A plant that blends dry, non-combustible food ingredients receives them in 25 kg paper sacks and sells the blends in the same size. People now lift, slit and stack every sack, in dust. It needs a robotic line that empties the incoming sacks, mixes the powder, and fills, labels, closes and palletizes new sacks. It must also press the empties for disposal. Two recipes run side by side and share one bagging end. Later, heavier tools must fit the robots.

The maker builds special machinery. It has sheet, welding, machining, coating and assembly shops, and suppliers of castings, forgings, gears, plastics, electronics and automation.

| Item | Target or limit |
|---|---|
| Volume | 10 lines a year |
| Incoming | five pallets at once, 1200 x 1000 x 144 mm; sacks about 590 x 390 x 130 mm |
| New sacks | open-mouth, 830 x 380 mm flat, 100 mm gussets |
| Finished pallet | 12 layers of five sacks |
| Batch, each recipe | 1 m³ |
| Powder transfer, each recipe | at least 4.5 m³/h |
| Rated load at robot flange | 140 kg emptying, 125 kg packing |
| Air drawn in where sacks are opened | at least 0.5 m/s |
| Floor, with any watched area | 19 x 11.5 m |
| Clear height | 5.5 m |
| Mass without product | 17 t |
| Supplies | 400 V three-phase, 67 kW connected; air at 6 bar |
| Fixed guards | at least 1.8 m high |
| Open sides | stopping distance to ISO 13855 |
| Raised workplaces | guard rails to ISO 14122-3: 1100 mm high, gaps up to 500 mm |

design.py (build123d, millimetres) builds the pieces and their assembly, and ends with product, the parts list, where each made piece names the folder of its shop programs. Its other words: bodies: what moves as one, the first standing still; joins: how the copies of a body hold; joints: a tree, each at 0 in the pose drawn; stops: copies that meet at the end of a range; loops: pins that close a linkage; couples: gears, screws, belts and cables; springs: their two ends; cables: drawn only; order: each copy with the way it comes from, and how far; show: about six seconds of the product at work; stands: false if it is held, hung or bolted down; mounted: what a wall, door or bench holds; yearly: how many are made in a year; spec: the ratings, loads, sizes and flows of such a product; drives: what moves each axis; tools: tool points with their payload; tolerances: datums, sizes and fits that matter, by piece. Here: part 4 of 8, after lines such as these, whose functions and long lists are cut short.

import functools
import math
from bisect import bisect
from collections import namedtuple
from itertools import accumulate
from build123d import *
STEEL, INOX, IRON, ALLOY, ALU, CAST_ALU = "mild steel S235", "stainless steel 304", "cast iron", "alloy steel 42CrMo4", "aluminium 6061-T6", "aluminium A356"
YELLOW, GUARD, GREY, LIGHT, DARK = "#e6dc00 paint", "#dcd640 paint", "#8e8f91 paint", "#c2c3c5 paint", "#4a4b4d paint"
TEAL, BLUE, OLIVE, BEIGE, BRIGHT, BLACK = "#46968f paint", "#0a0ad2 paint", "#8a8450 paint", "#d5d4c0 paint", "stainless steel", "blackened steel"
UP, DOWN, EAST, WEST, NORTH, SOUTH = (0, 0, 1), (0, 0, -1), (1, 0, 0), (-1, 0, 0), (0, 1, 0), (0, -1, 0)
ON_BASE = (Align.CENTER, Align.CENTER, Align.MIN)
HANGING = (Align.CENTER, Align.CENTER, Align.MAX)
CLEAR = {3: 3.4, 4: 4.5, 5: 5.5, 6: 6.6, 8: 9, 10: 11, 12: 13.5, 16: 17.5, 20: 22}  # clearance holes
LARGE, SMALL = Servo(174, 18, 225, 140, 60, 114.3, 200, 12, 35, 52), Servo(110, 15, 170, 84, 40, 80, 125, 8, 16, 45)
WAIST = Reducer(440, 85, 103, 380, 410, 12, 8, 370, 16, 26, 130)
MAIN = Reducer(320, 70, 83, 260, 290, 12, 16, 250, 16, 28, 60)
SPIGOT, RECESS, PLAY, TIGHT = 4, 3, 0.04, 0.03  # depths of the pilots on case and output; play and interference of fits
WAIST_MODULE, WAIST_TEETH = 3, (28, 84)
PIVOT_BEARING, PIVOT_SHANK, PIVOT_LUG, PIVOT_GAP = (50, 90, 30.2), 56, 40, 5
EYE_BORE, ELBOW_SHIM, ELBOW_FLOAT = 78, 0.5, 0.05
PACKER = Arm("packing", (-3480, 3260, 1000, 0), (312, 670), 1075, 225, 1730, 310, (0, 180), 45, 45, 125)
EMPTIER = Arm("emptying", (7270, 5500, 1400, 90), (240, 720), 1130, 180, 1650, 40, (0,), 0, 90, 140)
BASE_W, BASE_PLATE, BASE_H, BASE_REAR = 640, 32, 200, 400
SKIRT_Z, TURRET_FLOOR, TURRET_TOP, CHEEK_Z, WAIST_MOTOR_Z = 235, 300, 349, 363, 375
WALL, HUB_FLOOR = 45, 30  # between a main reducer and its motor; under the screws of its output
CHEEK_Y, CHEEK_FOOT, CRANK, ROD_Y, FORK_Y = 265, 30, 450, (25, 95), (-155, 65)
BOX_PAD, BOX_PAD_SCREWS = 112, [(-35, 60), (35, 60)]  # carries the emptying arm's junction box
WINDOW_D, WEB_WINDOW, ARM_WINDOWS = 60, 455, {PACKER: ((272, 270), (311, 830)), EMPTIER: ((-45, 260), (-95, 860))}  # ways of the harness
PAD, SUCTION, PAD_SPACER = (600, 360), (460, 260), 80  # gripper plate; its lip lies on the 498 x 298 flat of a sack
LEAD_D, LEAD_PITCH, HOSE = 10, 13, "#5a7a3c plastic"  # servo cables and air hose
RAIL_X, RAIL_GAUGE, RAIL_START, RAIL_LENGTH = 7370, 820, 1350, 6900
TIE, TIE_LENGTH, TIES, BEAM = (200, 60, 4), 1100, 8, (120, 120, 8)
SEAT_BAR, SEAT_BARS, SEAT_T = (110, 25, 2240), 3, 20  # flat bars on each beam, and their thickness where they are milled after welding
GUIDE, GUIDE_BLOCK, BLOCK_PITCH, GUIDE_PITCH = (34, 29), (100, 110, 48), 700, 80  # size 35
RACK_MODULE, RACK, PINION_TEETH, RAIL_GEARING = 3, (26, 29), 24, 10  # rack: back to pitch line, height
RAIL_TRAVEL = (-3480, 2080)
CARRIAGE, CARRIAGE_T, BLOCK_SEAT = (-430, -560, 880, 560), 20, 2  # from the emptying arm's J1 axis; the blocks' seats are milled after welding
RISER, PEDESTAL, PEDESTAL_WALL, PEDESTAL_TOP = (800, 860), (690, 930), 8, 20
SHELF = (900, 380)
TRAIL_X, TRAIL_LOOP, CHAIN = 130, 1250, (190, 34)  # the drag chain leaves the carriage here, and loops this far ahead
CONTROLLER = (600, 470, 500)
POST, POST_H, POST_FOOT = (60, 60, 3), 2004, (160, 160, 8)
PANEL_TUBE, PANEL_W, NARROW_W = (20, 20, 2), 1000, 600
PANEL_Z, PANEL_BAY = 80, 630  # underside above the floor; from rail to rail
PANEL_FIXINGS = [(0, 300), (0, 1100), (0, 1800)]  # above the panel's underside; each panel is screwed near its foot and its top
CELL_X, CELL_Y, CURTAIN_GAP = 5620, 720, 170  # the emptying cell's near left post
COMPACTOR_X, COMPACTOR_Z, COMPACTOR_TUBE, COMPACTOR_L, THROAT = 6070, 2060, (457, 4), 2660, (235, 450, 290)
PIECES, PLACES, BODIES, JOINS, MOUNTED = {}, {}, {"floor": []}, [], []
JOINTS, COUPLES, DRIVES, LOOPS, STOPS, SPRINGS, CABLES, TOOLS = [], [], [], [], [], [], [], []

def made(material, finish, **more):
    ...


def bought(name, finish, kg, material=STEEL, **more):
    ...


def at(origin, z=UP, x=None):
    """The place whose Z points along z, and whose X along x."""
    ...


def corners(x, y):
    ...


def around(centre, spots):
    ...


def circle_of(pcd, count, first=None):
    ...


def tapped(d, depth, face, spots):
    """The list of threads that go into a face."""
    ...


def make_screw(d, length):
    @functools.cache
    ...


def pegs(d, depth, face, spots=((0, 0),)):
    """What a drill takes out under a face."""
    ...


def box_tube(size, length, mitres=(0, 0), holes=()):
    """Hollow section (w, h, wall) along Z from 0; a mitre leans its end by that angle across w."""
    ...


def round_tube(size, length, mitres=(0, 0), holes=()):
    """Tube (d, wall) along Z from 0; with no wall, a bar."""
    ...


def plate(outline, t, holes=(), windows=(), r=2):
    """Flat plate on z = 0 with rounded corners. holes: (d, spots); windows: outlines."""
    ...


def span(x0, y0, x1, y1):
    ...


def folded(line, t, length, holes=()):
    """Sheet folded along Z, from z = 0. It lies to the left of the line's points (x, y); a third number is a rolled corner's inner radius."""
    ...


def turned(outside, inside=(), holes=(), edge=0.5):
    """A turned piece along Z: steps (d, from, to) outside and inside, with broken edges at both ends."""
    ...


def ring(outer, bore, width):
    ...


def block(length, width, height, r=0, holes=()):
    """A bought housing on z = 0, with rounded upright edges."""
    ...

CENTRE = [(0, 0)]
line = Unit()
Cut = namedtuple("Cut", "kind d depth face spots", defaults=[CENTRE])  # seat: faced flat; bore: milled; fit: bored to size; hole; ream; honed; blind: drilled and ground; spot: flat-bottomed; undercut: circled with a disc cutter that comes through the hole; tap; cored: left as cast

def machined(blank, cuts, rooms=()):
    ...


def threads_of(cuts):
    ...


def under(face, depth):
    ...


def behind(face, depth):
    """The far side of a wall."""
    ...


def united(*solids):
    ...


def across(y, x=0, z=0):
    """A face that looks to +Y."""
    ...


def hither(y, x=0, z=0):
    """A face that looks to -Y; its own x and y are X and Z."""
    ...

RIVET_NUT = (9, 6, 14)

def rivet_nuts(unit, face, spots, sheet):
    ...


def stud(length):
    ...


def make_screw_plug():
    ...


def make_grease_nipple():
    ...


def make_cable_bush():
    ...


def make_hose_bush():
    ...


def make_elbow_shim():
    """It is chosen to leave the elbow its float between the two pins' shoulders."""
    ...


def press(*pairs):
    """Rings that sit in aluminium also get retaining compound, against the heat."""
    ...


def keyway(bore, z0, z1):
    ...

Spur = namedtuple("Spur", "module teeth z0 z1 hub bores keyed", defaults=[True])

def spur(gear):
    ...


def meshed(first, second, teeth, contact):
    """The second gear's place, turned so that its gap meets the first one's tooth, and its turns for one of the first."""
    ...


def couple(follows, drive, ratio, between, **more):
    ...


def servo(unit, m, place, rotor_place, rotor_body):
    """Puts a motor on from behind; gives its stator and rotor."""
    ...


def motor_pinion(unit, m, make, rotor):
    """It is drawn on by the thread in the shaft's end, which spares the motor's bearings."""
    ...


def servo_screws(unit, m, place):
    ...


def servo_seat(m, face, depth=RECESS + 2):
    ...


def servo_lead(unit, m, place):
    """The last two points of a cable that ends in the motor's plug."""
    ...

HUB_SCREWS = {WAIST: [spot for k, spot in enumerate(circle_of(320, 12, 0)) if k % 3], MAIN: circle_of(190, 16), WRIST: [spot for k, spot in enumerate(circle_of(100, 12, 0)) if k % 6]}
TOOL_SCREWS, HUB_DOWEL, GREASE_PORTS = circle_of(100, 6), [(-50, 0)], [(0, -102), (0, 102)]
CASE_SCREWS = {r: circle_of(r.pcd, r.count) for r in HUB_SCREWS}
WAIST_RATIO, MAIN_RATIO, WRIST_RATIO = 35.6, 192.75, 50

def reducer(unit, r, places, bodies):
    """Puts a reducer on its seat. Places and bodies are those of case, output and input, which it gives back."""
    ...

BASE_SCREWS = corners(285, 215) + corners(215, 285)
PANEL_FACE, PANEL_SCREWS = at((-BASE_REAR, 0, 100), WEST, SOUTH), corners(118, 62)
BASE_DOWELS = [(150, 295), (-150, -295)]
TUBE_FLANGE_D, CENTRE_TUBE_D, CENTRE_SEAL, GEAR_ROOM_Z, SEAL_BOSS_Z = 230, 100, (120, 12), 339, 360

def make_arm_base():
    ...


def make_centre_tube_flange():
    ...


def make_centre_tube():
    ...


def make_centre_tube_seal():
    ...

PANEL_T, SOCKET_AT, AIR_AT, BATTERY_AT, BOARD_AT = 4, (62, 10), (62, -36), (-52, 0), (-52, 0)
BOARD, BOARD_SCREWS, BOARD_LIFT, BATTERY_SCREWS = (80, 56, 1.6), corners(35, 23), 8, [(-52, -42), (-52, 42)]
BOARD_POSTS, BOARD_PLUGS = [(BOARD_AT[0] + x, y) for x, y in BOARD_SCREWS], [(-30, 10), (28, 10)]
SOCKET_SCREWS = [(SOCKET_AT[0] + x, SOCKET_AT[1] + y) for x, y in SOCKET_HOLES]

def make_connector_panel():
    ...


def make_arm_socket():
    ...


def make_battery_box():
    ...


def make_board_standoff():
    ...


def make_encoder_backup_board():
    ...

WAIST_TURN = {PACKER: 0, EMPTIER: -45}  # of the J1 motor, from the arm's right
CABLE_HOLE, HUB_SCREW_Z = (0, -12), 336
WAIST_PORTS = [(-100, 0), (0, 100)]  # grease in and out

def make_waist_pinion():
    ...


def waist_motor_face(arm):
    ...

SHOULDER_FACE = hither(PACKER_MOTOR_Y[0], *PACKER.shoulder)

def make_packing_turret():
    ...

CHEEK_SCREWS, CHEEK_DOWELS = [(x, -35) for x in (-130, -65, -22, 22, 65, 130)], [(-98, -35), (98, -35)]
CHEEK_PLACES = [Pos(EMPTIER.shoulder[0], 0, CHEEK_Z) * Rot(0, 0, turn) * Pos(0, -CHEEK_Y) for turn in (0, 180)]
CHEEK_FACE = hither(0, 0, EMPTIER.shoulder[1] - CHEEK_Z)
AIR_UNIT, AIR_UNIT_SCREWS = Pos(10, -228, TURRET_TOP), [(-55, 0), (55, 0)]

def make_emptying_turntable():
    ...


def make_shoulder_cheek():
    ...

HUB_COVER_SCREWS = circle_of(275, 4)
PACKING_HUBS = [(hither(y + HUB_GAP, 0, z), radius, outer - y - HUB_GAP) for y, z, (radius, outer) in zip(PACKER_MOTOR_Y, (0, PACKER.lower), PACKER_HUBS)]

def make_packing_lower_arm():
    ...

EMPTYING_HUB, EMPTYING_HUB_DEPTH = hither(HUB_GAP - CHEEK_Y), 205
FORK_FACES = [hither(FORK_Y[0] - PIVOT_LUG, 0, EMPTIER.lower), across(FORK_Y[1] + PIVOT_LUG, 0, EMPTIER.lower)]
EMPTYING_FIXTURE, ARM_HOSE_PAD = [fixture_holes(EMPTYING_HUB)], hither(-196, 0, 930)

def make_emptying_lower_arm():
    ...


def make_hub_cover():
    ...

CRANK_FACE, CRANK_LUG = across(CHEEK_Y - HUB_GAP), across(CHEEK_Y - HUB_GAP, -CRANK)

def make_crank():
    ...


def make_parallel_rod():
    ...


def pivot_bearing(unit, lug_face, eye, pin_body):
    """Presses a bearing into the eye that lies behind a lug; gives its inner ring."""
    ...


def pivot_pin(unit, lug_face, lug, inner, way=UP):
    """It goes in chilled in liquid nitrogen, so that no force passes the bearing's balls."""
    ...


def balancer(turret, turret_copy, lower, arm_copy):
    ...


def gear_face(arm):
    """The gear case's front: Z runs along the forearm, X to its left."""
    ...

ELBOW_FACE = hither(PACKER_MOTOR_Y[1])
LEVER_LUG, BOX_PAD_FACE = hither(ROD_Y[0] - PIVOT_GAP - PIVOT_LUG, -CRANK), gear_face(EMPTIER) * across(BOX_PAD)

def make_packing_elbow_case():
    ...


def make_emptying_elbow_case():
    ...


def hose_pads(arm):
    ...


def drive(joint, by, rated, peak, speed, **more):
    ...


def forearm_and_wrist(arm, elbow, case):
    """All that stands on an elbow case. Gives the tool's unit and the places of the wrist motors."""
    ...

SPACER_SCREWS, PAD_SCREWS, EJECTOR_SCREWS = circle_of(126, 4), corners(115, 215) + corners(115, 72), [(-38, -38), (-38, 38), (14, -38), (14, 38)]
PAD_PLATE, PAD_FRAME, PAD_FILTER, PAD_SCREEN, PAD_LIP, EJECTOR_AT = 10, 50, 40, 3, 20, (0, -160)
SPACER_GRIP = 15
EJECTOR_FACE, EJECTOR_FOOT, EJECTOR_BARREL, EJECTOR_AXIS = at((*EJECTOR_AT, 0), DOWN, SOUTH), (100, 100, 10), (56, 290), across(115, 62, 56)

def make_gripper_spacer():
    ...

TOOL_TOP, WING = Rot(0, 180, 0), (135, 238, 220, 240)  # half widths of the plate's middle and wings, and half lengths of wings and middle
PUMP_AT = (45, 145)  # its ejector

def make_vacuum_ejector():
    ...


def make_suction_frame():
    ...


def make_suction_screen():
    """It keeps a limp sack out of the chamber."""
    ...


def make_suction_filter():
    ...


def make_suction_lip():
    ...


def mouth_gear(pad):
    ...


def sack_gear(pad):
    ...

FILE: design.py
def gripper(arm, tool, flange):
    """0.08 m2 at 0.2 bar holds 1.6 kN, six sacks' weight, and three in shear. Faces and threads that open into the chamber are sealed with anaerobic sealant."""
    tool.dowels(8, 16, Location(), HUB_DOWEL, flange)
    tool.put(make_gripper_spacer, travel=100)
    tool.screws(8, 30, Pos(0, 0, SPACER_GRIP), TOOL_SCREWS, 100)
    pad = tool.aside(Pos(0, 0, PAD_SPACER))
    {PACKER: mouth_gear, EMPTIER: sack_gear}[arm](pad)
    tool.take(pad, UP, 150)
    tool.screws(10, 30, Pos(0, 0, PAD_SPACER + PAD_PLATE), SPACER_SCREWS)
    chamber = pad.aside(Pos(0, 0, PAD_PLATE + PAD_FRAME))
    screen = chamber.put(make_suction_screen, on=chamber.put(make_suction_frame, at((0, 0, 0), DOWN)), how="glue")
    chamber.put(make_suction_lip, Pos(0, 0, PAD_SCREEN), screen, how="glue")
    chamber.put(make_suction_filter, Pos(0, 0, -PAD_FILTER), way=DOWN)
    tool.take(chamber, UP, 150)
    for spot in PAD_SCREWS:
        tool.screws(8, 30, behind(Location(), -PAD_SPACER), [spot])
    pump = tool.moved(Pos(0, 0, PAD_SPACER) * (EJECTOR_FACE if arm is PACKER else TOOL_TOP * Pos(*PUMP_AT)))
    pump.put(make_vacuum_ejector, way=[(0, 0, 9), (400, 0, 0) if arm is PACKER else (0, 400, 0)])
    for x, y in EJECTOR_SCREWS:
        pump.put(make_screw(6, 20), Pos(x, y, EJECTOR_FOOT[2]), way=[(0, 0, 21), (0, 10 * y, 0)] if arm is PACKER else UP, travel=31)


# ---------------------------------------------------------------- the arms put together
def arm_frame(arm):
    return Pos(*arm.place[:3]) * Rot(0, 0, arm.place[3])


def base_and_turret(arm, base, top, make_turret, swing, speed):
    """Gives the turret's unit and copy, and the J1 motor's place."""
    named = lambda word: f"{arm.name} {word}"
    base.dowels(16, 40, Location(), BASE_DOWELS, top)
    base.put(make_arm_base)
    base.screws(20, 70, Pos(0, 0, BASE_PLATE - 2), BASE_SCREWS)
    panel = base.aside(PANEL_FACE)
    sheet = panel.put(make_connector_panel)
    for spot in BOARD_POSTS:
        panel.put(make_board_standoff, at((*spot, 0), DOWN), sheet, DOWN, "press")
    board = at((*BOARD_AT, -BOARD_LIFT), DOWN)
    panel.put(make_encoder_backup_board, board, way=DOWN)
    panel.screws(4, 10, board * Pos(0, 0, BOARD[2]), BOARD_SCREWS)
    panel.put(make_arm_socket, Pos(*SOCKET_AT, PANEL_T))
    panel.put(make_hose_bush, Pos(*AIR_AT), sheet, how="press")
    panel.put(make_battery_box, Pos(*BATTERY_AT, PANEL_T))
    panel.screws(4, 10, Pos(0, 0, PANEL_T + 5), BATTERY_SCREWS + SOCKET_SCREWS)
    base.take(panel, WEST)
    base.screws(6, 20, PANEL_FACE * Pos(0, 0, PANEL_T), PANEL_SCREWS)

    turret, seat = base.moved(body=named("turret")), Pos(0, 0, BASE_H)
    part = base.aside(seat)
    part.put(make_centre_tube, on=part.put(make_centre_tube_flange), how="press")
    base.take(part)
    _, output, centre_gear = reducer(base, WAIST, (seat, seat * Rot(0, 0, WAIST_TURN[arm]), seat), (base.body, turret.body, named("centre gear")))
    base.screws(WAIST.screw, 100, seat * Pos(0, 0, WAIST.width), CASE_SCREWS[WAIST])
    part = turret.aside()
    casting = part.put(make_turret)
    part.put(make_centre_tube_seal, Pos(0, 0, GEAR_ROOM_Z), casting, DOWN, "press")
    part.put(make_cable_bush, Pos(*CABLE_HOLE, SEAL_BOSS_Z - 7), casting, how="press", travel=30)
    part.screw_in((make_grease_nipple, make_screw_plug), Pos(0, 0, TURRET_TOP) * Rot(0, 0, WAIST_TURN[arm]), WAIST_PORTS)
    turret.take(part)
    turret.screws(16, 55, Pos(0, 0, HUB_SCREW_Z) * Rot(0, 0, WAIST_TURN[arm]), HUB_SCREWS[WAIST])
    place = waist_motor_face(arm) * Rot(180, 0, 0) * Rot(0, 0, 180)
    rotor_place, ratio = meshed(seat, place, WAIST_TEETH[::-1], place.position / 2)
    part = turret.aside()
    motor = servo(part, LARGE, place, rotor_place, named("J1 rotor"))
    pinion = motor_pinion(part.moved(rotor_place, named("J1 rotor")), LARGE, make_waist_pinion, motor[1])
    turret.take(part)
    servo_screws(turret, LARGE, place)
    base.hinge(named("J1"), base.body, turret.body, (0, 0, BASE_H), range=[-swing / 2, swing / 2])
    base.hinge(named("centre gear"), turret.body, named("centre gear"), (0, 0, BASE_H))
    couple(named("centre gear"), named("J1"), -WAIST_RATIO - 1, [centre_gear, output], unit=True)
    couple(named("J1 rotor"), named("centre gear"), ratio, [pinion, centre_gear])
    drive(named("J1"), motor, 2600, 7000, speed)  # 30 Nm x 3 x 36.6 x 0.8
    return turret, casting, place


def main_reducer(unit, face, joint, output_body, turn=0):
    """The reducer on the far side of a drive wall; gives its output and input."""
    seat = behind(face, WALL)
    _, output, sleeve = reducer(unit, MAIN, (seat, seat * Rot(0, 0, turn), main_motor_place(face) * Pos(0, 0, WALL)), (unit.body, output_body, f"{joint} rotor"))
    unit.screws(MAIN.screw, 60, under(face, 5), CASE_SCREWS[MAIN])
    unit.screw_in((make_grease_nipple, make_screw_plug), face, GREASE_PORTS)
    return output, sleeve


def main_motor_place(face):
    return face * Rot(0, 180, 0)


# At full reach and payload the packing shoulder holds 8.3 kNm, of which the balancer takes 3.9.
# The emptying shoulder holds 4.2 kNm, as its rod passes the forearm's 3.8 to the crank.
def main_motor(unit, face, joint, gearing, ratio, speed):
    place = main_motor_place(face)
    motor = servo(unit, LARGE, place, place, f"{joint} rotor")
    servo_screws(unit, LARGE, place)
    press((motor[1], gearing[1]))
    couple(f"{joint} rotor", joint, ratio, [gearing[1], gearing[0]], unit=True)
    drive(joint, motor, 4600, 12200, speed)  # 30 Nm x 192.75 x 0.8; the peak is the reducer's
    return place


def close_hub(unit, face, depth):
    unit.screws(16, 55, behind(face, RECESS + HUB_FLOOR), HUB_SCREWS[MAIN], depth + 60)
    unit.moved(behind(face, depth)).put(make_hub_cover)
    unit.screws(6, 20, behind(face, depth + 3), HUB_COVER_SCREWS)


def packing_arm(base, pedestal):
    arm = PACKER
    turret, turret_copy, waist_motor = base_and_turret(arm, base, pedestal, make_packing_turret, 370, 130)
    lower = turret.moved(Pos(arm.shoulder[0], 0, arm.shoulder[1]), "packing lower arm")
    shoulder_motor = main_motor(turret, SHOULDER_FACE, "packing J2", main_reducer(turret, SHOULDER_FACE, "packing J2", lower.body), -MAIN_RATIO, 115)
    link = lower.put(make_packing_lower_arm, way=NORTH)
    close_hub(lower, *PACKING_HUBS[0][::2])
    lower.hinge("packing J2", turret.body, lower.body, axis=NORTH, range=[-60, 76])
    balancer(turret, turret_copy, lower, link)

    place = Pos(0, 0, arm.lower) * Rot(0, arm.elbow_pose, 0)
    part = lower.aside(place, "packing forearm")
    case = part.put(make_packing_elbow_case)
    elbow_motor = main_motor(part, ELBOW_FACE, "packing J3", main_reducer(part, ELBOW_FACE, "packing J3", lower.body, -arm.elbow_pose), MAIN_RATIO + 1, 125)
    lower.take(part, SOUTH)
    close_hub(lower, *PACKING_HUBS[1][::2])
    elbow = lower.moved(place, part.body)
    elbow.hinge("packing J3", lower.body, elbow.body, axis=NORTH, range=[-222 - arm.elbow_pose, 79 - arm.elbow_pose])
    tool, wrist_motors = forearm_and_wrist(arm, elbow, case)
    dress(arm, base, turret, lower, elbow, tool, [waist_motor, shoulder_motor, elbow_motor, *wrist_motors])


def emptying_arm(base, pedestal):
    arm = EMPTIER
    turret, turntable, waist_motor = base_and_turret(arm, base, pedestal, make_emptying_turntable, 360, 140)
    shoulder = Pos(arm.shoulder[0], 0, arm.shoulder[1])
    lower, crank = turret.moved(shoulder, "emptying lower arm"), turret.moved(shoulder, "emptying crank")
    right, left = [place * CHEEK_FACE for place in CHEEK_PLACES]
    left = left * Rot(0, 0, 180)
    for place in CHEEK_PLACES:
        turret.dowels(16, 40, place, CHEEK_DOWELS, turntable)
    turret.put(make_shoulder_cheek, CHEEK_PLACES[0])
    turret.screws(16, 55, CHEEK_PLACES[0] * Pos(0, 0, CHEEK_FOOT), CHEEK_SCREWS)
    shoulder_motor = main_motor(turret, right, "emptying J2", main_reducer(turret, right, "emptying J2", lower.body), -MAIN_RATIO, 115)
    link = lower.put(make_emptying_lower_arm, way=NORTH)
    close_hub(lower, EMPTYING_HUB, EMPTYING_HUB_DEPTH)

    side = turret.aside()
    side.put(make_shoulder_cheek, CHEEK_PLACES[1])
    gearing = main_reducer(side, left, "emptying J3", crank.body)
    lever = side.moved(shoulder, crank.body)
    crank_copy = lever.put(make_crank, way=SOUTH)
    lever.screws(16, 55, behind(CRANK_FACE, RECESS + HUB_FLOOR), HUB_SCREWS[MAIN])
    turret.take(side, [(0, 0, 25), (0, 400, 0)])
    turret.screws(16, 55, CHEEK_PLACES[1] * Pos(0, 0, CHEEK_FOOT), CHEEK_SCREWS)
    crank_motor = main_motor(turret, left, "emptying J3", gearing, MAIN_RATIO, 135)

    top = Pos(0, 0, arm.lower)
    part = lower.aside(body="emptying forearm")
    case = part.put(make_emptying_elbow_case, top)
    part.moved(under(FORK_FACES[1], PIVOT_LUG + PIVOT_GAP + PIVOT_BEARING[2] + ELBOW_SHIM + ELBOW_FLOAT)).put(make_elbow_shim)
    rings = [pivot_bearing(part, face, case, lower.body) for face in FORK_FACES]
    lower.take(part)
    for face, inner in zip(FORK_FACES, rings):
        pivot_pin(lower, face, link, inner)
    elbow = lower.moved(top, part.body)
    rod = lower.aside(body="emptying rod")
    rod_copy = rod.put(make_parallel_rod, Pos(-CRANK, 0))
    rings = pivot_bearing(rod, CRANK_LUG, rod_copy, crank.body), pivot_bearing(rod, top * LEVER_LUG, rod_copy, elbow.body)
    lower.take(rod, WEST)
    pivot_pin(crank, CRANK_LUG, crank_copy, rings[0])
    pivot_pin(elbow, LEVER_LUG, case, rings[1])
    # The controller also keeps J3 - J2 within 65 each way, and the wrist clear of the shelf; each range is stated alone
    lower.hinge("emptying J2", turret.body, lower.body, axis=NORTH, range=[-55, 100], after={"emptying J3": 22})
    lower.hinge("emptying J3", turret.body, crank.body, axis=NORTH, range=[-30, 100], after={"emptying J2": 45})
    elbow.hinge("emptying elbow", lower.body, elbow.body, axis=NORTH, range=[-65, 65])
    lower.hinge("emptying rod", crank.body, rod.body, (-CRANK, ROD_Y[1], 0), NORTH, range=[-65, 65])
    LOOPS.append({"between": [rod.body, elbow.body], "at": elbow.point((-CRANK, ROD_Y[0], 0)), "axis": elbow.way(NORTH)})
    tool, wrist_motors = forearm_and_wrist(arm, elbow, case)
    dress(arm, base, turret, lower, elbow, tool, [waist_motor, shoulder_motor, crank_motor, *wrist_motors])


# ---------------------------------------------------------------- harness and air hose of an arm
def hose_holder(height):
    return united(turned([(8, -12, 0), (14, 0, height - 10)]), Pos(0, 8, height) * Rot(90, 0, 0) * ring(44, 22, 16)) - pegs(22, 40, across(20, 0, height))


COIL_R, COIL_PITCH, COIL_TURNS = 40, 16, 8  # the recoil length gives 2 m; J4 and J6 wind up 1.5 m at the ends of their ranges
HOLDER_H = {PACKER: 45, EMPTIER: 190}


@bought("hose ring on a short M8 stem", YELLOW, 0.08, ALU, threads=stud(12))
def make_short_hose_holder():
    return hose_holder(HOLDER_H[PACKER])


@bought("hose ring on a long M8 stem", "aluminium", 0.15, ALU, threads=stud(12))
def make_long_hose_holder():
    return hose_holder(HOLDER_H[EMPTIER])


JUNCTION_BOX, JUNCTION_Y, BOX_FOOT_T = (200, 250, 126), 210, 8  # it stands over the two wrist motors


@bought("junction box 250 x 200 with mounting flange and the tool's field bus module, 24 V 10 W", LIGHT, 3, ALU)
def make_elbow_box():
    width, length, height = JUNCTION_BOX
    half, end, seat = width / 2, JUNCTION_Y + length / 2, Pos(0, JUNCTION_Y, BOX_FOOT_T)
    foot = plate([(-50, 34), (50, 34), (half, 85), (half, end), (-half, end), (-half, 85)], BOX_FOOT_T, [(CLEAR[8], BOX_PAD_SCREWS)], r=8)
    glands = pegs(26, 24, seat * at((-half - 20, 0, 56), WEST), [(-70, 0), (-20, 0)]) + pegs(26, 24, seat * at((half + 20, 90, 36), EAST))
    return united(foot, seat * block(width - 4, length - 4, height - 24, 8), under(seat, 24 - height) * block(width, length, 24, 10), *glands)


# The valve group stands on a panel at the turntable's right; places on it count from the middle of its foot.
VALVE_FOOT, VALVE_PANEL_T = (-38, 22), 6  # the foot is folded back from the panel
VALVE_PANEL = [(-250, 50), (-68, 50), (-68, -20), (68, -20), (68, 470), (-50, 470), (-90, 380), (-250, 380)]
VALVE_FACE = hither(VALVE_FOOT[0] - VALVE_PANEL_T)
VALVE_SPOTS, VALVE_SCREWS = [(-120, 125), (-130, 225), (-140, 325), (16, 345)], [(-25, 0), (25, 0)]
VALVE_PLACES = [Pos(*spot) * Rot(0, 0, turn) for spot, turn in zip(VALVE_SPOTS, (0, 0, 0, 90))]
VALVE_THREADS, AIR_KNOBS = tapped(6, 16, Rot(180, 0, 0), VALVE_SCREWS), [(-40, 0), (85, 0)]


@made(STEEL, GREY)
def make_valve_panel():
    front, t = VALVE_FACE.position.Y, VALVE_PANEL_T
    with BuildPart() as panel:
        add(at((-300, 0, 0), EAST) * folded([(front, 500), (front, 0), (VALVE_FOOT[1], 0)], t, 400))
        add(hither(50) * plate(VALVE_PANEL, 100, r=15), mode=Mode.INTERSECT)
    return machined(panel.part, [Cut("hole", CLEAR[8], t, Pos(0, 0, t), AIR_UNIT_SCREWS)] + [Cut("hole", CLEAR[6], t, VALVE_FACE * place, VALVE_SCREWS) for place in VALVE_PLACES])


def panel_unit(*solids):
    return machined(united(*solids), [Cut("tap", 6, 16, Rot(180, 0, 0), VALVE_SCREWS)])


@bought("air filter, regulator and shut-off valve, 6 bar, 24 V", GREY, 2.2, ALU, threads=VALVE_THREADS)
def make_air_unit():
    modules = [Pos(x, 0) * block(56, 70, 60, 6) for x in (-102, -40, 22, 85)]
    bowls = [hither(-34, x, 32) * turned([(46, 0, 56), (14, 56, 70)], edge=3) for x in (-102, 22)]
    knobs = [Pos(*spot, 60) * turned([(30, 0, 6), (48, 6, 30)], edge=3) for spot in AIR_KNOBS]
    return panel_unit(block(240, 44, 48), *modules, *bowls, *knobs)


@bought("valve island with six solenoid valves, 6 bar, 24 V 12 W", "#77787b paint", 1.5, ALU, threads=VALVE_THREADS)
def make_valve_island():
    return panel_unit(block(200, 84, 28, 4), *(Pos(x, 0, 28) * block(20, 76, 36, 2) for x in range(-84, 37, 24)), Pos(76, 0, 28) * block(44, 80, 46, 4))


def valve_group(unit, on=()):
    """The air set and three valve islands on their panel; gives the unit of its face."""
    part = unit.aside()
    part.put(make_valve_panel, on=on)
    face = part.moved(VALVE_FACE)
    for make, place in zip((make_air_unit, *[make_valve_island] * 3), VALVE_PLACES):
        face.put(make, place)
        face.screws(6, 20, behind(place, VALVE_PANEL_T), VALVE_SCREWS)
    unit.take(part, [(0, 0, 5), (0, -400, 0)])
    (x0, y0), (x1, y1), (x2, y2), (x3, y3) = VALVE_SPOTS
    lead(face, 8, ((x0 + 120, y0, 30), EAST), ((x3 + 26, y0 + 45, 24), NORTH), ((x3 + 26, y3 - 100, 16), NORTH))
    lead(face, 8, ((x3 - 42, y3 + 76, 50), WEST), ((x2 + 76, y2 + 40, 50), SOUTH))
    lead(face, 8, ((x2 - 100, y2, 16), WEST), ((x2 - 145, (y1 + y2) / 2, 16), SOUTH), ((x1 - 100, y1, 16), EAST))
    return face


def cable(d, points, finish="black rubber"):
    CABLES.append({"d": d, "finish": finish, "through": points})


def lead(unit, d, *stations):
    """A fixed lead through stations (point, heading)"""
    cable(d, [unit.via(*station) for station in stations], "#8e8f91 plastic")


def beside(way, u, v):
    """One strand of a bundle that starts level."""
    side, last, strand = Vector(UP), Vector(way[0][2]), []
    for link, point, heading in way:
        ahead = Vector(heading)
        side, last = side - (last + ahead) * (side.dot(ahead) / (1 + last.dot(ahead))), ahead
        strand.append([link, [round(c, 2) for c in Vector(point) + side * u + last.cross(side) * v], heading])
    return strand


def recoil(unit):
    """A coiled length of hose or lead that runs along -Y from its underside."""
    turns = [math.tau * k / 4 for k in range(1, 4 * COIL_TURNS + 3)]
    return [unit.via((COIL_R * math.sin(t), -COIL_PITCH * t / math.tau, -COIL_R * math.cos(t)), (math.cos(t), -COIL_PITCH / math.tau / COIL_R, math.sin(t))) for t in turns]

def dress(arm, base, turret, lower, elbow, tool, motors):
    """The servo cables and the air hose rise side by side through J1; those for the elbow go on through the hollow lower arm."""
    gears, panel = elbow.moved(gear_face(arm)), base.moved(PANEL_FACE)
    holders = [gears.moved(pad) for pad in hose_pads(arm)]
    for holder in holders:
        holder.put({PACKER: make_short_hose_holder, EMPTIER: make_long_hose_holder}[arm])
    (y0, z0), (y1, z1) = ARM_WINDOWS[arm]
    trunk = [panel.via((*SOCKET_AT, PANEL_T - 20), DOWN), base.via((-150, -32, 100), EAST), base.via((*CABLE_HOLE, BASE_H), UP), turret.via((*CABLE_HOLE, 400), UP)]
    inside = [lower.via((-125, y0, z0), EAST), lower.via((0, y0, z0 + 140), UP), lower.via((0, y1, z1 - 120), UP), lower.via((-95, y1, z1), WEST)]
    branches = [[turret.via((-90, -25, 660), (-2, -1, 0))]]
    if arm is PACKER:
        onward = [turret.via((0, 44, WEB_WINDOW), NORTH), turret.via((35, 115, 540), UP), turret.via((45, 130, 800), UP), *inside, lower.via((-180, 200, 880), SOUTH), elbow.via((-120, 50, -110), (-1, -1, 1))]
        branches += [[turret.via((110, -130, 450), (1, -1, 0)), turret.via((170, -260, 600), UP)], onward + [elbow.via((-170, -110, -30), SOUTH)], onward + [elbow.via((-170, 150, 150), UP)]]
        branches += 2 * [onward + [elbow.via((-150, 0, 70), UP)]]
        hose = onward + [gears.via((-68, -30, -390), NORTH), gears.via((-68, 120, -200), UP)]
    else:
        gears.moved(across(BOX_PAD)).put(make_elbow_box)
        gears.screws(8, 20, across(BOX_PAD + BOX_FOOT_T), BOX_PAD_SCREWS)
        guide, air = lower.moved(ARM_HOSE_PAD), valve_group(turret.moved(AIR_UNIT))
        turret.screws(8, 20, under(AIR_UNIT, -VALVE_PANEL_T), AIR_UNIT_SCREWS)
        guide.put(make_long_hose_holder)
        onward = [turret.via((0, -45, 850), UP), *inside, elbow.via((-440, -100, 40), UP)]
        branches += [[turret.via((20, -120, 640), (0, -1, 3)), turret.via((30, -280, 880), SOUTH), turret.via((70, -500, 760), (0, -1, -1))], [turret.via((10, 280, 520), NORTH)],
                     onward + [gears.via((-20, -20, -400), EAST)], onward]
        (x0, y0), (x1, y1) = VALVE_SPOTS[:2]
        round_panel = lambda z: [turret.via((-230, -20, z), (-1, -1, 0)), turret.via((-290, -250, z), SOUTH)]
        cable(LEAD_D, [panel.via((*AIR_AT, 20), DOWN), panel.via((*AIR_AT, -10), DOWN), *trunk[1:], *round_panel(510), air.via((x0 - 130, y0, 30), EAST)], HOSE)
        cable(4, beside(trunk, -1.4 * LEAD_PITCH, 0) + [*round_panel(540), air.via((x1 - 100, y1 - 25, 16), EAST)])  # 24 V and signals for the valves, and on from there to the tool
        hose = [air.via((x1 + 76, y1, 74), UP), air.via((x1 + 30, 330, 135), NORTH), air.via((x1, 430, 0), DOWN), *onward[:-1], guide.via((0, 0, HOLDER_H[arm]), NORTH), gears.via((-170, 120, 10), NORTH)]
    carriers = [turret, turret, elbow if arm is PACKER else turret, elbow, elbow, elbow]
    for k, (motor, spot) in enumerate(zip(motors, circle_of(2 * LEAD_PITCH, 6))):
        cable(LEAD_D, beside(trunk + branches[k], *spot) + servo_lead(carriers[k], LARGE if k < 3 else SMALL, motor))
    if arm is PACKER:
        ejector = tool.moved(Pos(0, 0, PAD_SPACER) * EJECTOR_FACE)
        air_end, wire_end = [ejector.via((30, 230, 110), DOWN), ejector.via(EJECTOR_AXIS.position, SOUTH)], [ejector.via((-30, 220, 110), DOWN), ejector.via((-10, 26, 50), SOUTH)]
    else:
        ejector = tool.moved(Pos(0, 0, PAD_SPACER) * TOOL_TOP * Pos(*PUMP_AT))
        air_end, wire_end = ([ejector.via((x, 10, 260), DOWN), ejector.via((x, 10, 76), DOWN)] for x in (0, -12))
    wires = [[link, list(Vector(point) + 7.5 * Vector(base.way(NORTH))), way] for link, point, way in hose]
    for strand, shift in ((hose, 0), (wires, 7.5)):
        strand += [holder.via((shift, 0, HOLDER_H[arm]), SOUTH) for holder in holders] + recoil(holders[1].moved(Pos(0, -50 - shift, HOLDER_H[arm] + COIL_R)))
        strand.append(gears.via((-170, 130, arm.reach - arm.root - 170 + shift), (-1, -1, 1)) if arm is PACKER else gears.via((50 + shift, 170, arm.reach - arm.root), (0, -1, 3)))
    cable(LEAD_D, [panel.via((*AIR_AT, 20), DOWN), panel.via((*AIR_AT, -10), DOWN), *trunk[1:]] * (arm is PACKER) + hose + air_end, HOSE)
    board = panel.moved(at((*BOARD_AT, -BOARD_LIFT), DOWN))
    cable(4, trunk * (arm is PACKER) + wires + wire_end)
    # The cores of each battery lead, out and back, are drawn as one
    cable(2, [panel.via((*BATTERY_AT, PANEL_T), DOWN), board.via((0, 12, -4), NORTH), board.via((0, 30, -4), NORTH), board.via((-12, 42, 12), UP), board.via((*BOARD_PLUGS[0], 8), DOWN)])
    cable(2, [board.via((*BOARD_PLUGS[1], 8), UP), panel.via((10, 5, -55), EAST), panel.via((SOCKET_AT[0] - 21, SOCKET_AT[1], PANEL_T - 20), UP)])


# ---------------------------------------------------------------- rail
BEAM_TOP, GUIDE_L = TIE[1] + BEAM[1] + SEAT_T, SEAT_BARS * SEAT_BAR[2]
CARRIAGE_Z = BEAM_TOP + GUIDE_BLOCK[2] - BLOCK_SEAT
GUIDE_OFFSET, RACK_BACK = -28, 26  # on a beam, outward from its middle
# Guides and rack lie against the milled shoulders and are screwed every 80; one screw in seven is drawn
RAIL_SPOTS = range(GUIDE_PITCH // 2, GUIDE_L, GUIDE_PITCH)[3::7]
SEAT_LANES = [(-SEAT_BAR[0] / 2, -RACK_BACK), (-GUIDE_OFFSET - GUIDE[0] / 2, SEAT_BAR[0] / 2)]
SEAT_CUTS = [Cut("tap", 8, 16, across(SEAT_T - SEAT_BAR[1] / 2), [(x, -s) for s in range(GUIDE_PITCH // 2, SEAT_BAR[2], GUIDE_PITCH) for x in (-GUIDE_OFFSET, -RACK_BACK - 11)])]
ANCHOR_SLEEVE, ANCHORS = (24, 3.5), (35, TIE_LENGTH - 35)
TROUGH_SHEET, CHAIN_SCREWS, CHAIN_END = 2, [(-60, 0), (60, 0)], (TRAIL_X, 130)
CHAIN_R = (CARRIAGE_Z - TIE[1] - TROUGH_SHEET - CHAIN[1]) / 2
PINION_AT = (RAIL_X + RAIL_GAUGE / 2 + RACK_BACK + RACK[0] + RACK_MODULE * PINION_TEETH / 2 - EMPTIER.place[0], -220)
GEARBOX_SCREWS, BLOCK_SCREWS = corners(85, 58), corners(41, 31)
BLOCK_SPOTS = [(RAIL_X - EMPTIER.place[0] + x, y) for x, y in corners(RAIL_GAUGE / 2 + GUIDE_OFFSET, BLOCK_PITCH / 2)]


@made(STEEL, OLIVE)
def make_rail_tie():
    return box_tube(TIE, TIE_LENGTH, holes=pegs(ANCHOR_SLEEVE[0] + 0.2, TIE[1], across(TIE[1] / 2), [(0, -s) for s in ANCHORS]))


@made(STEEL, OLIVE)
def make_anchor_sleeve():
    """It passes an M16 anchor's 40 kN through the hollow tie."""
    return round_tube(ANCHOR_SLEEVE, TIE[1])


@made(STEEL, GREY)
def make_rail_beam():
    return box_tube(BEAM, RAIL_LENGTH / 2)


@made(STEEL, GREY, threads=threads_of(SEAT_CUTS))
def make_guide_seat():
    with BuildPart() as seat:
        Box(*SEAT_BAR, align=ON_BASE)
        for x0, x1 in SEAT_LANES:
            with Locations((x0, SEAT_T - SEAT_BAR[1] / 2)):
                Box(x1 - x0, SEAT_BAR[1] - SEAT_T, SEAT_BAR[2], align=Align.MIN, mode=Mode.SUBTRACT)
    return machined(seat.part, SEAT_CUTS)


@made(STEEL, GREY)
def make_chain_trough():
    holes = pegs(RIVET_NUT[0], TROUGH_SHEET, across(TROUGH_SHEET, 0, RAIL_LENGTH / 6), CHAIN_SCREWS)
    return folded([(-105, 150), (-105, 0), (105, 0), (105, 150)], TROUGH_SHEET, RAIL_LENGTH / 3, holes)


@bought("end bracket for a gliding drag chain 190 x 34, R75, 3.2 m, with strain relief", "black plastic", 0.15, "PA6-GF30")
def make_chain_bracket():
    width, height = CHAIN
    return block(width, 60, height, holes=[Pos(0, 0, 4) * block(width - 20, 60, height), *pegs(CLEAR[6], 4, Pos(0, 0, 4), CHAIN_SCREWS)])


def sunk_holes(height, x):
    spots = [(x, s) for s in RAIL_SPOTS]
    return pegs(14, 9, Pos(0, 0, height), spots) + pegs(CLEAR[8], height - 9, Pos(0, 0, height - 9), spots)


@bought("linear guide size 35 with two wipered blocks", "steel", 44)
def make_guide_rail():
    with BuildPart() as rail:
        Box(GUIDE[0], GUIDE_L, GUIDE[1], align=(Align.CENTER, Align.MIN, Align.MIN))
        with Locations(*[(side * GUIDE[0] / 2, GUIDE_L / 2, 17) for side in (-1, 1)]):
            Box(8, GUIDE_L, 8, mode=Mode.SUBTRACT)
        add(sunk_holes(GUIDE[1], 0), mode=Mode.SUBTRACT)
    return rail.part


@bought("linear guide size 35 with two wipered blocks", "steel", 1.6, threads=tapped(10, 16, Pos(0, 0, GUIDE_BLOCK[2]), BLOCK_SCREWS))
def make_guide_block():
    width, length, height = GUIDE_BLOCK
    with BuildPart() as part:
        with Locations((0, 0, height)):
            Box(width, length, 17, align=HANGING)
            Box(70, length, height - 7, align=HANGING)
        Box(GUIDE[0] + 0.1, length, GUIDE[1] + 0.05, align=ON_BASE, mode=Mode.SUBTRACT)
        with Locations(*[(side * GUIDE[0] / 2, 0, 17) for side in (-1, 1)]):
            Box(7.9, length, 7.9)
        add(pegs(10, 17, Pos(0, 0, height), BLOCK_SCREWS), mode=Mode.SUBTRACT)
    return part.part


# Eight M8 of class 12.9 hold the pinion on the gearbox's flange: 760 Nm by friction, against a peak of 540
PINION_SCREWS, PINION_PILOT, OUTPUT_FLANGE_D = circle_of(42, 8), (20, 8), 62


@bought("hardened and ground spur rack, module 3, 29 x 29, 6720 long", BLACK, 39)
def make_rack():
    """Its lengths are butted with a gauge rack, and drawn as one"""
    pitch, lean = math.pi * RACK_MODULE, math.tan(math.radians(20))
    first = (EMPTIER.place[1] + PINION_AT[1] - RAIL_START - (RAIL_LENGTH - GUIDE_L) / 2 - pitch / 2) % pitch + pitch / 2  # a gap faces the pinion
    flank = [(RACK[0] + h, pitch / 4 + h * lean) for h in (RACK_MODULE, -1.25 * RACK_MODULE)]
    gaps = [(x, first + k * pitch + side * half) for k in range(int((GUIDE_L - first) / pitch + 0.5)) for side in (-1, 1) for x, half in flank[::-side]]
    with BuildPart() as rack:
        with BuildSketch():
            add(Face(Wire.make_polygon([(0, 0), (flank[0][0], 0), *gaps, (flank[0][0], GUIDE_L), (0, GUIDE_L)])))
        extrude(amount=RACK[1], dir=UP)
        add(sunk_holes(RACK[1], 11), mode=Mode.SUBTRACT)
    return rack.part


@bought("hardened and ground flange pinion, module 3, 24 teeth", BLACK, 0.74)
def make_rack_pinion():
    gear = spur(Spur(RACK_MODULE, PINION_TEETH, 0, RACK[1], [], [(PINION_PILOT[0], 0, RACK[1])], False))
    return machined(gear, [Cut("hole", CLEAR[8], RACK[1], Pos(0, 0, RACK[1]), PINION_SCREWS)])


RAIL_GEARBOX = "right-angle planetary gearbox 10:1 with output flange, 400 Nm rated, 640 Nm when accelerating"
GEARBOX_FACE, GEARBOX_DROP = across(130, 0, 105), CARRIAGE_Z + CARRIAGE_T - BEAM_TOP - 2
GEARBOX_END = behind(Location(), GEARBOX_DROP)
OUTPUT_CUTS = [Cut("tap", 8, 24, under(GEARBOX_END, RACK[1]), PINION_SCREWS)]


@bought(RAIL_GEARBOX, DARK, 17, threads=tapped(12, 21, GEARBOX_FACE, circle_of(LARGE.pcd, 4)))
def make_rail_gearbox():
    case = united(block(200, 150, 16, 10), block(140, 150, 180, 14), Pos(0, 100, 15) * block(180, 60, 180))
    return machined(case, [Cut("hole", CLEAR[12], 16, Pos(0, 0, 16), GEARBOX_SCREWS), Cut("bore", 50.1, 80, Rot(180, 0, 0)), Cut("bore", 60.1, 130, GEARBOX_FACE), *servo_seat(LARGE, GEARBOX_FACE)])


@bought(RAIL_GEARBOX, "steel", 1.9, threads=threads_of(OUTPUT_CUTS))
def make_rail_gearbox_output():
    face = RACK[1] - GEARBOX_DROP
    return machined(turned([(PINION_PILOT[0] - PLAY, face - PINION_PILOT[1], face), (OUTPUT_FLANGE_D, face, -0.1), (50, -0.1, 74.8)]), OUTPUT_CUTS)


@bought(RAIL_GEARBOX, "steel", 2)
def make_rail_gearbox_input():
    return turned([(60, 10, 129.9)], [(LARGE.shaft, 10, 55)], keyway(LARGE.shaft, 10, 55))


STOP_T, BUFFER_Z = 20, CARRIAGE_Z + CARRIAGE_T / 2 - TIE[1]
BUFFER_L = EMPTIER.place[1] + RAIL_TRAVEL[0] + CARRIAGE[1] - RAIL_START


@made(STEEL, GREY, threads=tapped(12, STOP_T, Pos(0, 0, STOP_T), [(0, BUFFER_Z)]))
def make_rail_end_stop():
    return plate(span(-70, 0, 70, BUFFER_Z + 35), STOP_T, [(12, [(0, BUFFER_Z)])], r=8)


@bought("emergency shock absorber 50 x 110, 600 J, with M12 stud", BLACK, 1.2, STEEL, threads=[{"male": True, "d": 12, "pitch": 1.75, "from": [0, 0, 0], "to": [0, 0, -STOP_T]}])
def make_rail_buffer():
    return turned([(12, -STOP_T, 0), (50, 0, BUFFER_L)])


CARRIAGE_SCREWS = [spot for centre in BLOCK_SPOTS for spot in around(centre, BLOCK_SCREWS)]
DRIVE_COVER_X, DRIVE_COVER_SCREWS = (420, 860), [(x, y) for x in (450, 830) for y in (-540, 270)]
CARRIAGE_TAPS = [(12, Pos(0, 0, CARRIAGE_T), around(PINION_AT, GEARBOX_SCREWS)), (6, Pos(0, 0, CARRIAGE_T), DRIVE_COVER_SCREWS + around(CHAIN_END, CHAIN_SCREWS))]
CARRIAGE_CUTS = [Cut("bore", 152, BLOCK_SEAT, Rot(180, 0, 0), BLOCK_SPOTS)]


def carriage_blank():
    return plate(span(*CARRIAGE), CARRIAGE_T, [(CLEAR[10], CARRIAGE_SCREWS), *((d, spots) for d, _, spots in CARRIAGE_TAPS), (80, [PINION_AT]), (60, [(TRAIL_X, 0)])], r=20)


@made(STEEL, GREY, threads=[thread for d, face, spots in CARRIAGE_TAPS for thread in tapped(d, CARRIAGE_T, face, spots)])
def make_carriage_plate():
    return machined(carriage_blank(), CARRIAGE_CUTS)


DRIVE_COVER = [(-555, 0), (-520, 0), (-500, 210), (-330, 330), (250, 330), (250, 0), (285, 0)]


@made(STEEL, GUARD)
def make_drive_cover():
    holes = pegs(CLEAR[6], 2, across(2), [(y, DRIVE_COVER_X[0] - x) for x, y in DRIVE_COVER_SCREWS])
    return folded(DRIVE_COVER, 2, DRIVE_COVER_X[1] - DRIVE_COVER_X[0], holes)


@made(STEEL, GUARD)
def make_drive_cover_side():
    return plate([(x + 2 * math.copysign(1, x), y + 2) for x, y in DRIVE_COVER[1:-1]], 2)


# ---------------------------------------------------------------- pedestals
RISER_H = EMPTIER.place[2] - CARRIAGE_Z - CARRIAGE_T - PEDESTAL_TOP
PEDESTAL_H = PACKER.place[2] - 2 * PEDESTAL_TOP
CONTROLLER_Z, CONTROLLER_SCREWS = 500, corners(250, 180)
RISER_OUTLET, CONNECTOR_HOOD, CONNECTOR_HOOD_Y = 560, (260, 195, 200), -330
CONNECTOR_HOOD_SCREWS = [(side * (CONNECTOR_HOOD[0] + 24), CONNECTOR_HOOD_Y - 55) for side in (-1, 1)]
TOP_THREADS = tapped(20, PEDESTAL_TOP, Pos(0, 0, PEDESTAL_TOP), BASE_SCREWS)


@made(STEEL, LIGHT, threads=TOP_THREADS + tapped(6, PEDESTAL_TOP, Pos(0, 0, PEDESTAL_TOP), CONNECTOR_HOOD_SCREWS))
def make_riser_top():
    return plate(corners(RISER[0] / 2, RISER[1] / 2), PEDESTAL_TOP, [(20, BASE_SCREWS), (16, [(-y, x) for x, y in BASE_DOWELS]), (6, CONNECTOR_HOOD_SCREWS), (400, CENTRE)], r=10)


@made(STEEL, DARK)
def make_riser_end():
    return plate(span(-RISER[0] / 2 + 10, 0, RISER[0] / 2 - 10, RISER_H), PEDESTAL_WALL, [(60, [(0, RISER_OUTLET)])])


@made(STEEL, GREY)
def make_riser_band():
    return plate(corners(RISER[0] / 2 - 10, 90), 4, [(70, CENTRE)])


@made(STEEL, LIGHT)
def make_connector_hood():
    half, height, length = CONNECTOR_HOOD
    side = [(half, height), (half, 0), (half + 40, 0)]
    return folded([(-x, z) for x, z in side[::-1]] + side, 2, length, pegs(CLEAR[6], 2, across(2), [(x, y - CONNECTOR_HOOD_Y) for x, y in CONNECTOR_HOOD_SCREWS]))


def riser_side(windows):
    half = RISER[1] / 2 - 10 - PEDESTAL_WALL
    return plate(span(-half, 0, half, RISER_H), PEDESTAL_WALL, [(60, [(60, 150)])], windows)


@made(STEEL, GREY)
def make_riser_side():
    return riser_side([span(-CONTROLLER[0] / 2 - 30, CONTROLLER_Z, CONTROLLER[0] / 2 + 30, CONTROLLER_Z + CONTROLLER[2] + 40)])


@made(STEEL, GREY)
def make_controller_shelf():
    return plate(corners(RISER[1] / 2 - 10 - PEDESTAL_WALL, 230), PEDESTAL_WALL, [(CLEAR[10], CONTROLLER_SCREWS)])


@made(INOX, BRIGHT)
def make_drip_shelf():
    half, (length, drop) = RISER[0] / 2 - 15, SHELF
    slope = extrude(Face(Wire.make_polygon([(-half - 5, -drop - 1, 20), (-half - 5, -30, length + 1), (-half - 5, -drop - 1, length + 1)])), 2 * half + 10, dir=EAST)
    return folded([(half, -drop), (half, 0), (-half, 0), (-half, -drop)], 3, length, [slope])


@bought("robot controller with seven servo amplifiers and stop button, 400 V 12 kVA", LIGHT, 120, threads=tapped(10, 25, Rot(180, 0, 0), CONTROLLER_SCREWS))
def make_robot_controller():
    width, depth, height = CONTROLLER
    with BuildPart() as part:
        add(block(width, depth, height, 8, pegs(10, 25, Rot(180, 0, 0), CONTROLLER_SCREWS)))
        with Locations(hither(-depth / 2, 0, height / 2)):
            Box(width - 30, height - 30, 6, align=ON_BASE)  # door, breaker, operator panel with its buttons, and the air grille
            with Locations((-230, 160)):
                Box(80, 100, 30, align=ON_BASE)
            with Locations((140, 170)):
                Box(270, 90, 12, align=ON_BASE)
                with GridLocations(62, 0, 4, 1):
                    Cylinder(17, 34, align=ON_BASE)
            with Locations((-90, -170, 6)), GridLocations(0, 16, 1, 4):
                Box(150, 8, 8, mode=Mode.SUBTRACT)
    return part.part


@made(STEEL, GREY)
def make_pedestal_foot():
    return plate(corners(PEDESTAL[0] / 2 + 65, PEDESTAL[1] / 2 + 75), PEDESTAL_TOP, [(CLEAR[20], corners(PEDESTAL[0] / 2 + 25, PEDESTAL[1] / 2 + 35))], [corners(250, 370)], 20)


@made(STEEL, DARK, threads=TOP_THREADS)
def make_pedestal_top():
    return plate(corners(PEDESTAL[0] / 2 + 12, PEDESTAL[1] / 2 + 12), PEDESTAL_TOP, [(20, BASE_SCREWS), (16, BASE_DOWELS), (400, CENTRE)], r=10)


@made(STEEL, LIGHT)
def make_pedestal_end():
    return plate(span(-PEDESTAL[0] / 2, 0, PEDESTAL[0] / 2, PEDESTAL_H), PEDESTAL_WALL)


@made(STEEL, LIGHT)
def make_pedestal_side():
    half = PEDESTAL[1] / 2 - PEDESTAL_WALL
    vents = [span(x, z, x + 90, z + 14) for x in range(-305, 300, 130) for z in range(450, 680, 40)]
    return plate(span(-half, 0, half, PEDESTAL_H), PEDESTAL_WALL, windows=vents)


@made(STEEL, DARK)
def make_fork_pocket():
    return box_tube((140, 80, 6), 180)


def walls(unit, size, floor, make_end, make_side):
    """Four walls welded on a plate: ends across Y, sides between them."""
    x, y = size[0] / 2, size[1] / 2
    ends = [unit.put(make_end, hither(s), floor) for s in (PEDESTAL_WALL - y, y)]
    return ends + [unit.put(make_side, at((s, 0, 0), EAST), [floor] + ends, travel=1200) for s in (8 - x, x - 8 - PEDESTAL_WALL)]


def packing_station():
    x, y, z, _ = PACKER.place
    unit = line.moved(Pos(x, y))
    foot = unit.anchor(make_pedestal_foot)
    top = unit.put(make_pedestal_top, Pos(0, 0, z - PEDESTAL_TOP), walls(unit.moved(Pos(0, 0, PEDESTAL_TOP)), PEDESTAL, foot, make_pedestal_end, make_pedestal_side))
    for px, py in corners(290, 398):
        unit.put(make_fork_pocket, at((px - 90, py, z + 40), EAST), top)
    packing_arm(line.moved(arm_frame(PACKER)), top)
    panel = line.moved(arm_frame(PACKER) * PANEL_FACE)
    to_floor(panel.point((*SOCKET_AT, PANEL_T + 45)), WEST, 24)
    to_floor(panel.point((*AIR_AT, 20)), WEST, LEAD_D)


def emptying_station():
    bed = line.moved(Pos(RAIL_X, RAIL_START))
    ties = [bed.anchor(make_rail_tie, at((-TIE_LENGTH / 2, 50 + k * (RAIL_LENGTH - 100) / (TIES - 1), TIE[1] / 2), EAST)) for k in range(TIES)]
    for tie, place in zip(ties, PLACES[make_rail_tie.title]):
        for s in ANCHORS:
            line.put(make_anchor_sleeve, place * across(-TIE[1] / 2, 0, s), tie)
    troughs = [bed.put(make_chain_trough, at((30, k * RAIL_LENGTH / 3, TIE[1]), NORTH, WEST), ties[(0, 3, 5)[k]:(3, 5, 8)[k]]) for k in range(3)]
    fixed_end = bed.moved(Pos(30, RAIL_LENGTH / 2, TIE[1] + TROUGH_SHEET))
    rivet_nuts(fixed_end, Location(), CHAIN_SCREWS, troughs[1])
    fixed_end.put(make_chain_bracket)
    fixed_end.screws(6, 20, Pos(0, 0, 4), CHAIN_SCREWS)
    x, y = EMPTIER.place[:2]
    carriage, buffers = line.moved(Pos(x, y), "carriage"), []
    for turn, spots in ((0, BLOCK_SPOTS[1:3]), (180, BLOCK_SPOTS[::3])):
        side = bed.moved(Pos(0, RAIL_LENGTH / 2) * Rot(0, 0, turn) * Pos(RAIL_GAUGE / 2, -RAIL_LENGTH / 2))
        beams, track = [], side.moved(Pos(0, (RAIL_LENGTH - GUIDE_L) / 2, BEAM_TOP))
        for k, end in enumerate((at((0, -STOP_T, TIE[1]), NORTH, WEST), hither(RAIL_LENGTH + STOP_T, 0, TIE[1]))):
            beams.append(side.put(make_rail_beam, at((0, k * RAIL_LENGTH / 2, TIE[1] + BEAM[1] / 2), NORTH, WEST), (ties[::-1] if turn else ties)[4 * k:4 * k + 4] + beams))
            side.put(make_rail_end_stop, end, beams[k])
        for k, below in enumerate((beams[:1], beams, beams[1:])):
            track.put(make_guide_seat, at((0, k * SEAT_BAR[2], SEAT_BAR[1] / 2 - SEAT_T), NORTH, WEST), below)
        track.step([track.add(make_guide_rail, Pos(GUIDE_OFFSET, 0))] + [carriage.add(make_guide_block, Pos(*spot, BEAM_TOP)) for spot in spots])
        track.screws(8, 30, Pos(GUIDE_OFFSET, 0, GUIDE[1] - 9), [(0, s) for s in RAIL_SPOTS])
        if not turn:
            rack = track.put(make_rack, Pos(RACK_BACK, 0))
            track.screws(8, 30, Pos(RACK_BACK, 0, RACK[1] - 9), [(11, s) for s in RAIL_SPOTS])
        buffers += [side.moved(end).put(make_rail_buffer, travel=40) for end in (across(0, 0, TIE[1] + BUFFER_Z), hither(RAIL_LENGTH, 0, TIE[1] + BUFFER_Z))]

    deck = Pos(0, 0, CARRIAGE_Z + CARRIAGE_T)
    riser = carriage.aside(deck)
    floor = riser.put(make_carriage_plate, Pos(0, 0, -CARRIAGE_T))
    sides = walls(riser, (RISER[0] - 20, RISER[1] - 20), floor, make_riser_end, make_riser_side)
    seat = Pos(135, 0, CONTROLLER_Z + 10) * Rot(0, 0, 90)
    riser.put(make_controller_shelf, under(seat, PEDESTAL_WALL), sides[:2], travel=700)
    top = riser.put(make_riser_top, Pos(0, 0, RISER_H), sides)
    riser.put(make_drip_shelf, at((0, RISER[1] / 2 - 10, RISER_H - 10), NORTH, WEST), sides[1], NORTH)
    riser.put(make_riser_band, hither(10 - RISER[1] / 2, 0, RISER_OUTLET), sides[0], SOUTH)
    for place, wall in ((Pos(TRAIL_X, 0, -PEDESTAL_WALL), floor), (hither(10 + PEDESTAL_WALL - RISER[1] / 2, 0, RISER_OUTLET), sides[0]), (at((RISER[0] / 2 - 18 - PEDESTAL_WALL, 60, 150), EAST), sides[3])):
        riser.moved(place).put(make_cable_bush, on=wall, how="press", travel=30)
    towed = riser.moved(behind(Pos(*CHAIN_END), CARRIAGE_T))
    towed.put(make_chain_bracket)
    towed.screws(6, 20, Pos(0, 0, 4), CHAIN_SCREWS)
    carriage.take(riser)
    carriage.screws(10, 30, deck, CARRIAGE_SCREWS)
    unit = carriage.moved(deck)
    unit.put(make_robot_controller, seat, way=EAST, travel=600)
    unit.screws(10, 30, behind(seat, PEDESTAL_WALL), CONTROLLER_SCREWS)

    part = unit.aside(Pos(*PINION_AT))
    place = main_motor_place(GEARBOX_FACE)
    gearbox = [part.add(make_rail_gearbox), part.add(make_rail_gearbox_output, body="rail pinion"), part.add(make_rail_gearbox_input, place, "rail rotor")]
    part.step(gearbox)
    end = part.moved(body="rail pinion")
    pinion = end.put(make_rack_pinion, Pos(0, 0, -GEARBOX_DROP), way=DOWN)
    end.screws(8, 50, GEARBOX_END, PINION_SCREWS)
    motor = servo(part, LARGE, place, place, "rail rotor")
    servo_screws(part, LARGE, place)
    press((motor[1], gearbox[2]))
    unit.take(part)
    unit.screws(12, 35, Pos(*PINION_AT, 16), GEARBOX_SCREWS)
    cover = unit.aside(at((DRIVE_COVER_X[0], 0, 0), EAST))
    cover.put(make_drive_cover_side, Pos(0, 0, DRIVE_COVER_X[1] - DRIVE_COVER_X[0]), cover.put(make_drive_cover))
    unit.take(cover)
    unit.screws(6, 20, Pos(0, 0, 2), DRIVE_COVER_SCREWS)
    JOINTS.append({"name": "rail", "type": "slide", "on": "floor", "moves": "carriage", "at": [RAIL_X, y, BEAM_TOP], "axis": NORTH, "range": RAIL_TRAVEL})
    STOPS.extend({"joint": "rail", "at": end, "between": [floor, buffer]} for end, buffer in zip(RAIL_TRAVEL, buffers))
    part.hinge("rail pinion", "carriage", "rail pinion")
    couple("rail pinion", "rail", 360 / (math.pi * RACK_MODULE * PINION_TEETH), [pinion, rack])
    couple("rail rotor", "rail pinion", RAIL_GEARING, gearbox[:0:-1], unit=True)
    drive("rail", motor, 7000, 15000, 1000)
    outlet = lambda s: unit.moved(seat).via((s, CONTROLLER[1] / 2, 100), NORTH)
    cable(LEAD_D, [outlet(200), unit.via((-170, 150, 400), DOWN), unit.via((RISER[0] / 2, 60, 150), EAST), *servo_lead(part, LARGE, place)])
    socket = line.moved(arm_frame(EMPTIER) * PANEL_FACE, "carriage")
    # The feeder is four single cores of 6 mm2 and a safety bus lead, each 7 across, which roll at over ten diameters. The chain's two rows of links are drawn as strands
    upper = -CARRIAGE_T - CHAIN[1] / 2
    trail = lambda x: [fixed_end.via((x, 30, CHAIN[1] / 2), NORTH), unit.via((TRAIL_X + x, TRAIL_LOOP, upper - 2 * CHAIN_R), NORTH), unit.via((TRAIL_X + x, TRAIL_LOOP + CHAIN_R, upper - CHAIN_R), UP),
                       unit.via((TRAIL_X + x, TRAIL_LOOP, upper), SOUTH), unit.via((TRAIL_X + x, CHAIN_END[1] + 30, upper), SOUTH)]
    feed = lambda x, u, v: [fixed_end.via((x, -RAIL_LENGTH / 2, 6), NORTH), *trail(x), unit.via((TRAIL_X + x, CHAIN_END[1] - 30, upper), SOUTH), unit.via((TRAIL_X + u, v, -15), UP), unit.via((TRAIL_X + u, v, 20), UP)]
    leave = lambda x: [unit.via((x - 190, -250, RISER_OUTLET), SOUTH), unit.via((x, 25 - RISER[1] / 2, RISER_OUTLET), SOUTH), unit.via((x, -RISER[1] / 2, RISER_OUTLET), SOUTH), unit.via((30 + x, -560, 900), UP)]
    for side in (-1, 1):
        cable(CHAIN[1] - 2, trail(side * (CHAIN[0] - CHAIN[1]) / 2), "black plastic")
    for k, spot in enumerate(circle_of(2 * LEAD_PITCH, 5)):
        cable(7, [*feed(12 * k - 30, *spot), unit.via((-190, 8 * k, 450), UP), unit.moved(seat).via((8 * k, CONTROLLER[1] / 2, 100), SOUTH)])
    cable(24, [outlet(-150), *leave(-6), socket.via((*SOCKET_AT, PANEL_T + 45), DOWN)])
    cable(LEAD_D, [*feed(32, 0, 0), unit.via((-177, -120, 450), UP), *leave(13), socket.via((*AIR_AT, 20), DOWN)], HOSE)
    emptying_arm(line.moved(arm_frame(EMPTIER), "carriage"), top)
    roof = unit.moved(Pos(0, 0, RISER_H + PEDESTAL_TOP))
    roof.put(make_connector_hood, hither(CONNECTOR_HOOD_Y), way=SOUTH)
    roof.screws(6, 20, Pos(0, 0, 2), CONNECTOR_HOOD_SCREWS)


# ---------------------------------------------------------------- fence
def panel_height(bays):
    return bays * PANEL_BAY + PANEL_TUBE[0]


STILE_FIXINGS = PANEL_FIXINGS[::2]


POST_FACES = [Rot(0, 0, turn) * at((POST[0] / 2, 0, PANEL_Z - POST_FOOT[2]), EAST) for turn in (0, 90, 180, 270)]


@made(STEEL, GUARD)
def make_fence_post():
    return box_tube(POST, POST_H, holes=[p for face in POST_FACES for p in pegs(RIVET_NUT[0], POST[2], face, PANEL_FIXINGS)])


@made(STEEL, GUARD)
def make_post_foot():
    return plate(corners(POST_FOOT[0] / 2, POST_FOOT[1] / 2), POST_FOOT[2], [(CLEAR[10], corners(58, 58))], r=20)


@bought("ribbed tube plug 60 x 60", "black plastic", 0.03, "LDPE")
def make_post_cap():
    with BuildPart() as cap:
        add(block(POST[0], POST[1], 8, 5))
        with BuildSketch():
            RectangleRounded(POST[0] - 2 * POST[2], POST[1] - 2 * POST[2], 2)
        extrude(amount=-18)
    return cap.part


@made(STEEL, GUARD)
def make_panel_stile():
    return box_tube(PANEL_TUBE, panel_height(3), holes=pegs(CLEAR[6], PANEL_TUBE[0], at((PANEL_TUBE[0] / 2, 0, 0), EAST), STILE_FIXINGS))


INFILL_T = 3


@made(STEEL, GUARD)
def make_panel_infill():
    """It closes the bay over the low mesh. The compactor's tube is lowered into its notch, 12 clear all round."""
    edge, tube = PANEL_TUBE[0] / 2, (COMPACTOR_X - CELL_X - POST[0] / 2, COMPACTOR_Z - PANEL_Z)
    return plate(span(edge, panel_height(2) - 6, PANEL_W - edge, panel_height(3)), INFILL_T, [(COMPACTOR_TUBE[0] + 24, [tube])])


@made(STEEL, GUARD)
def make_panel_rail():
    return box_tube(PANEL_TUBE, PANEL_W - 2 * PANEL_TUBE[0])


@made(STEEL, GUARD)
def make_narrow_rail():
    return box_tube(PANEL_TUBE, NARROW_W - 2 * PANEL_TUBE[0])
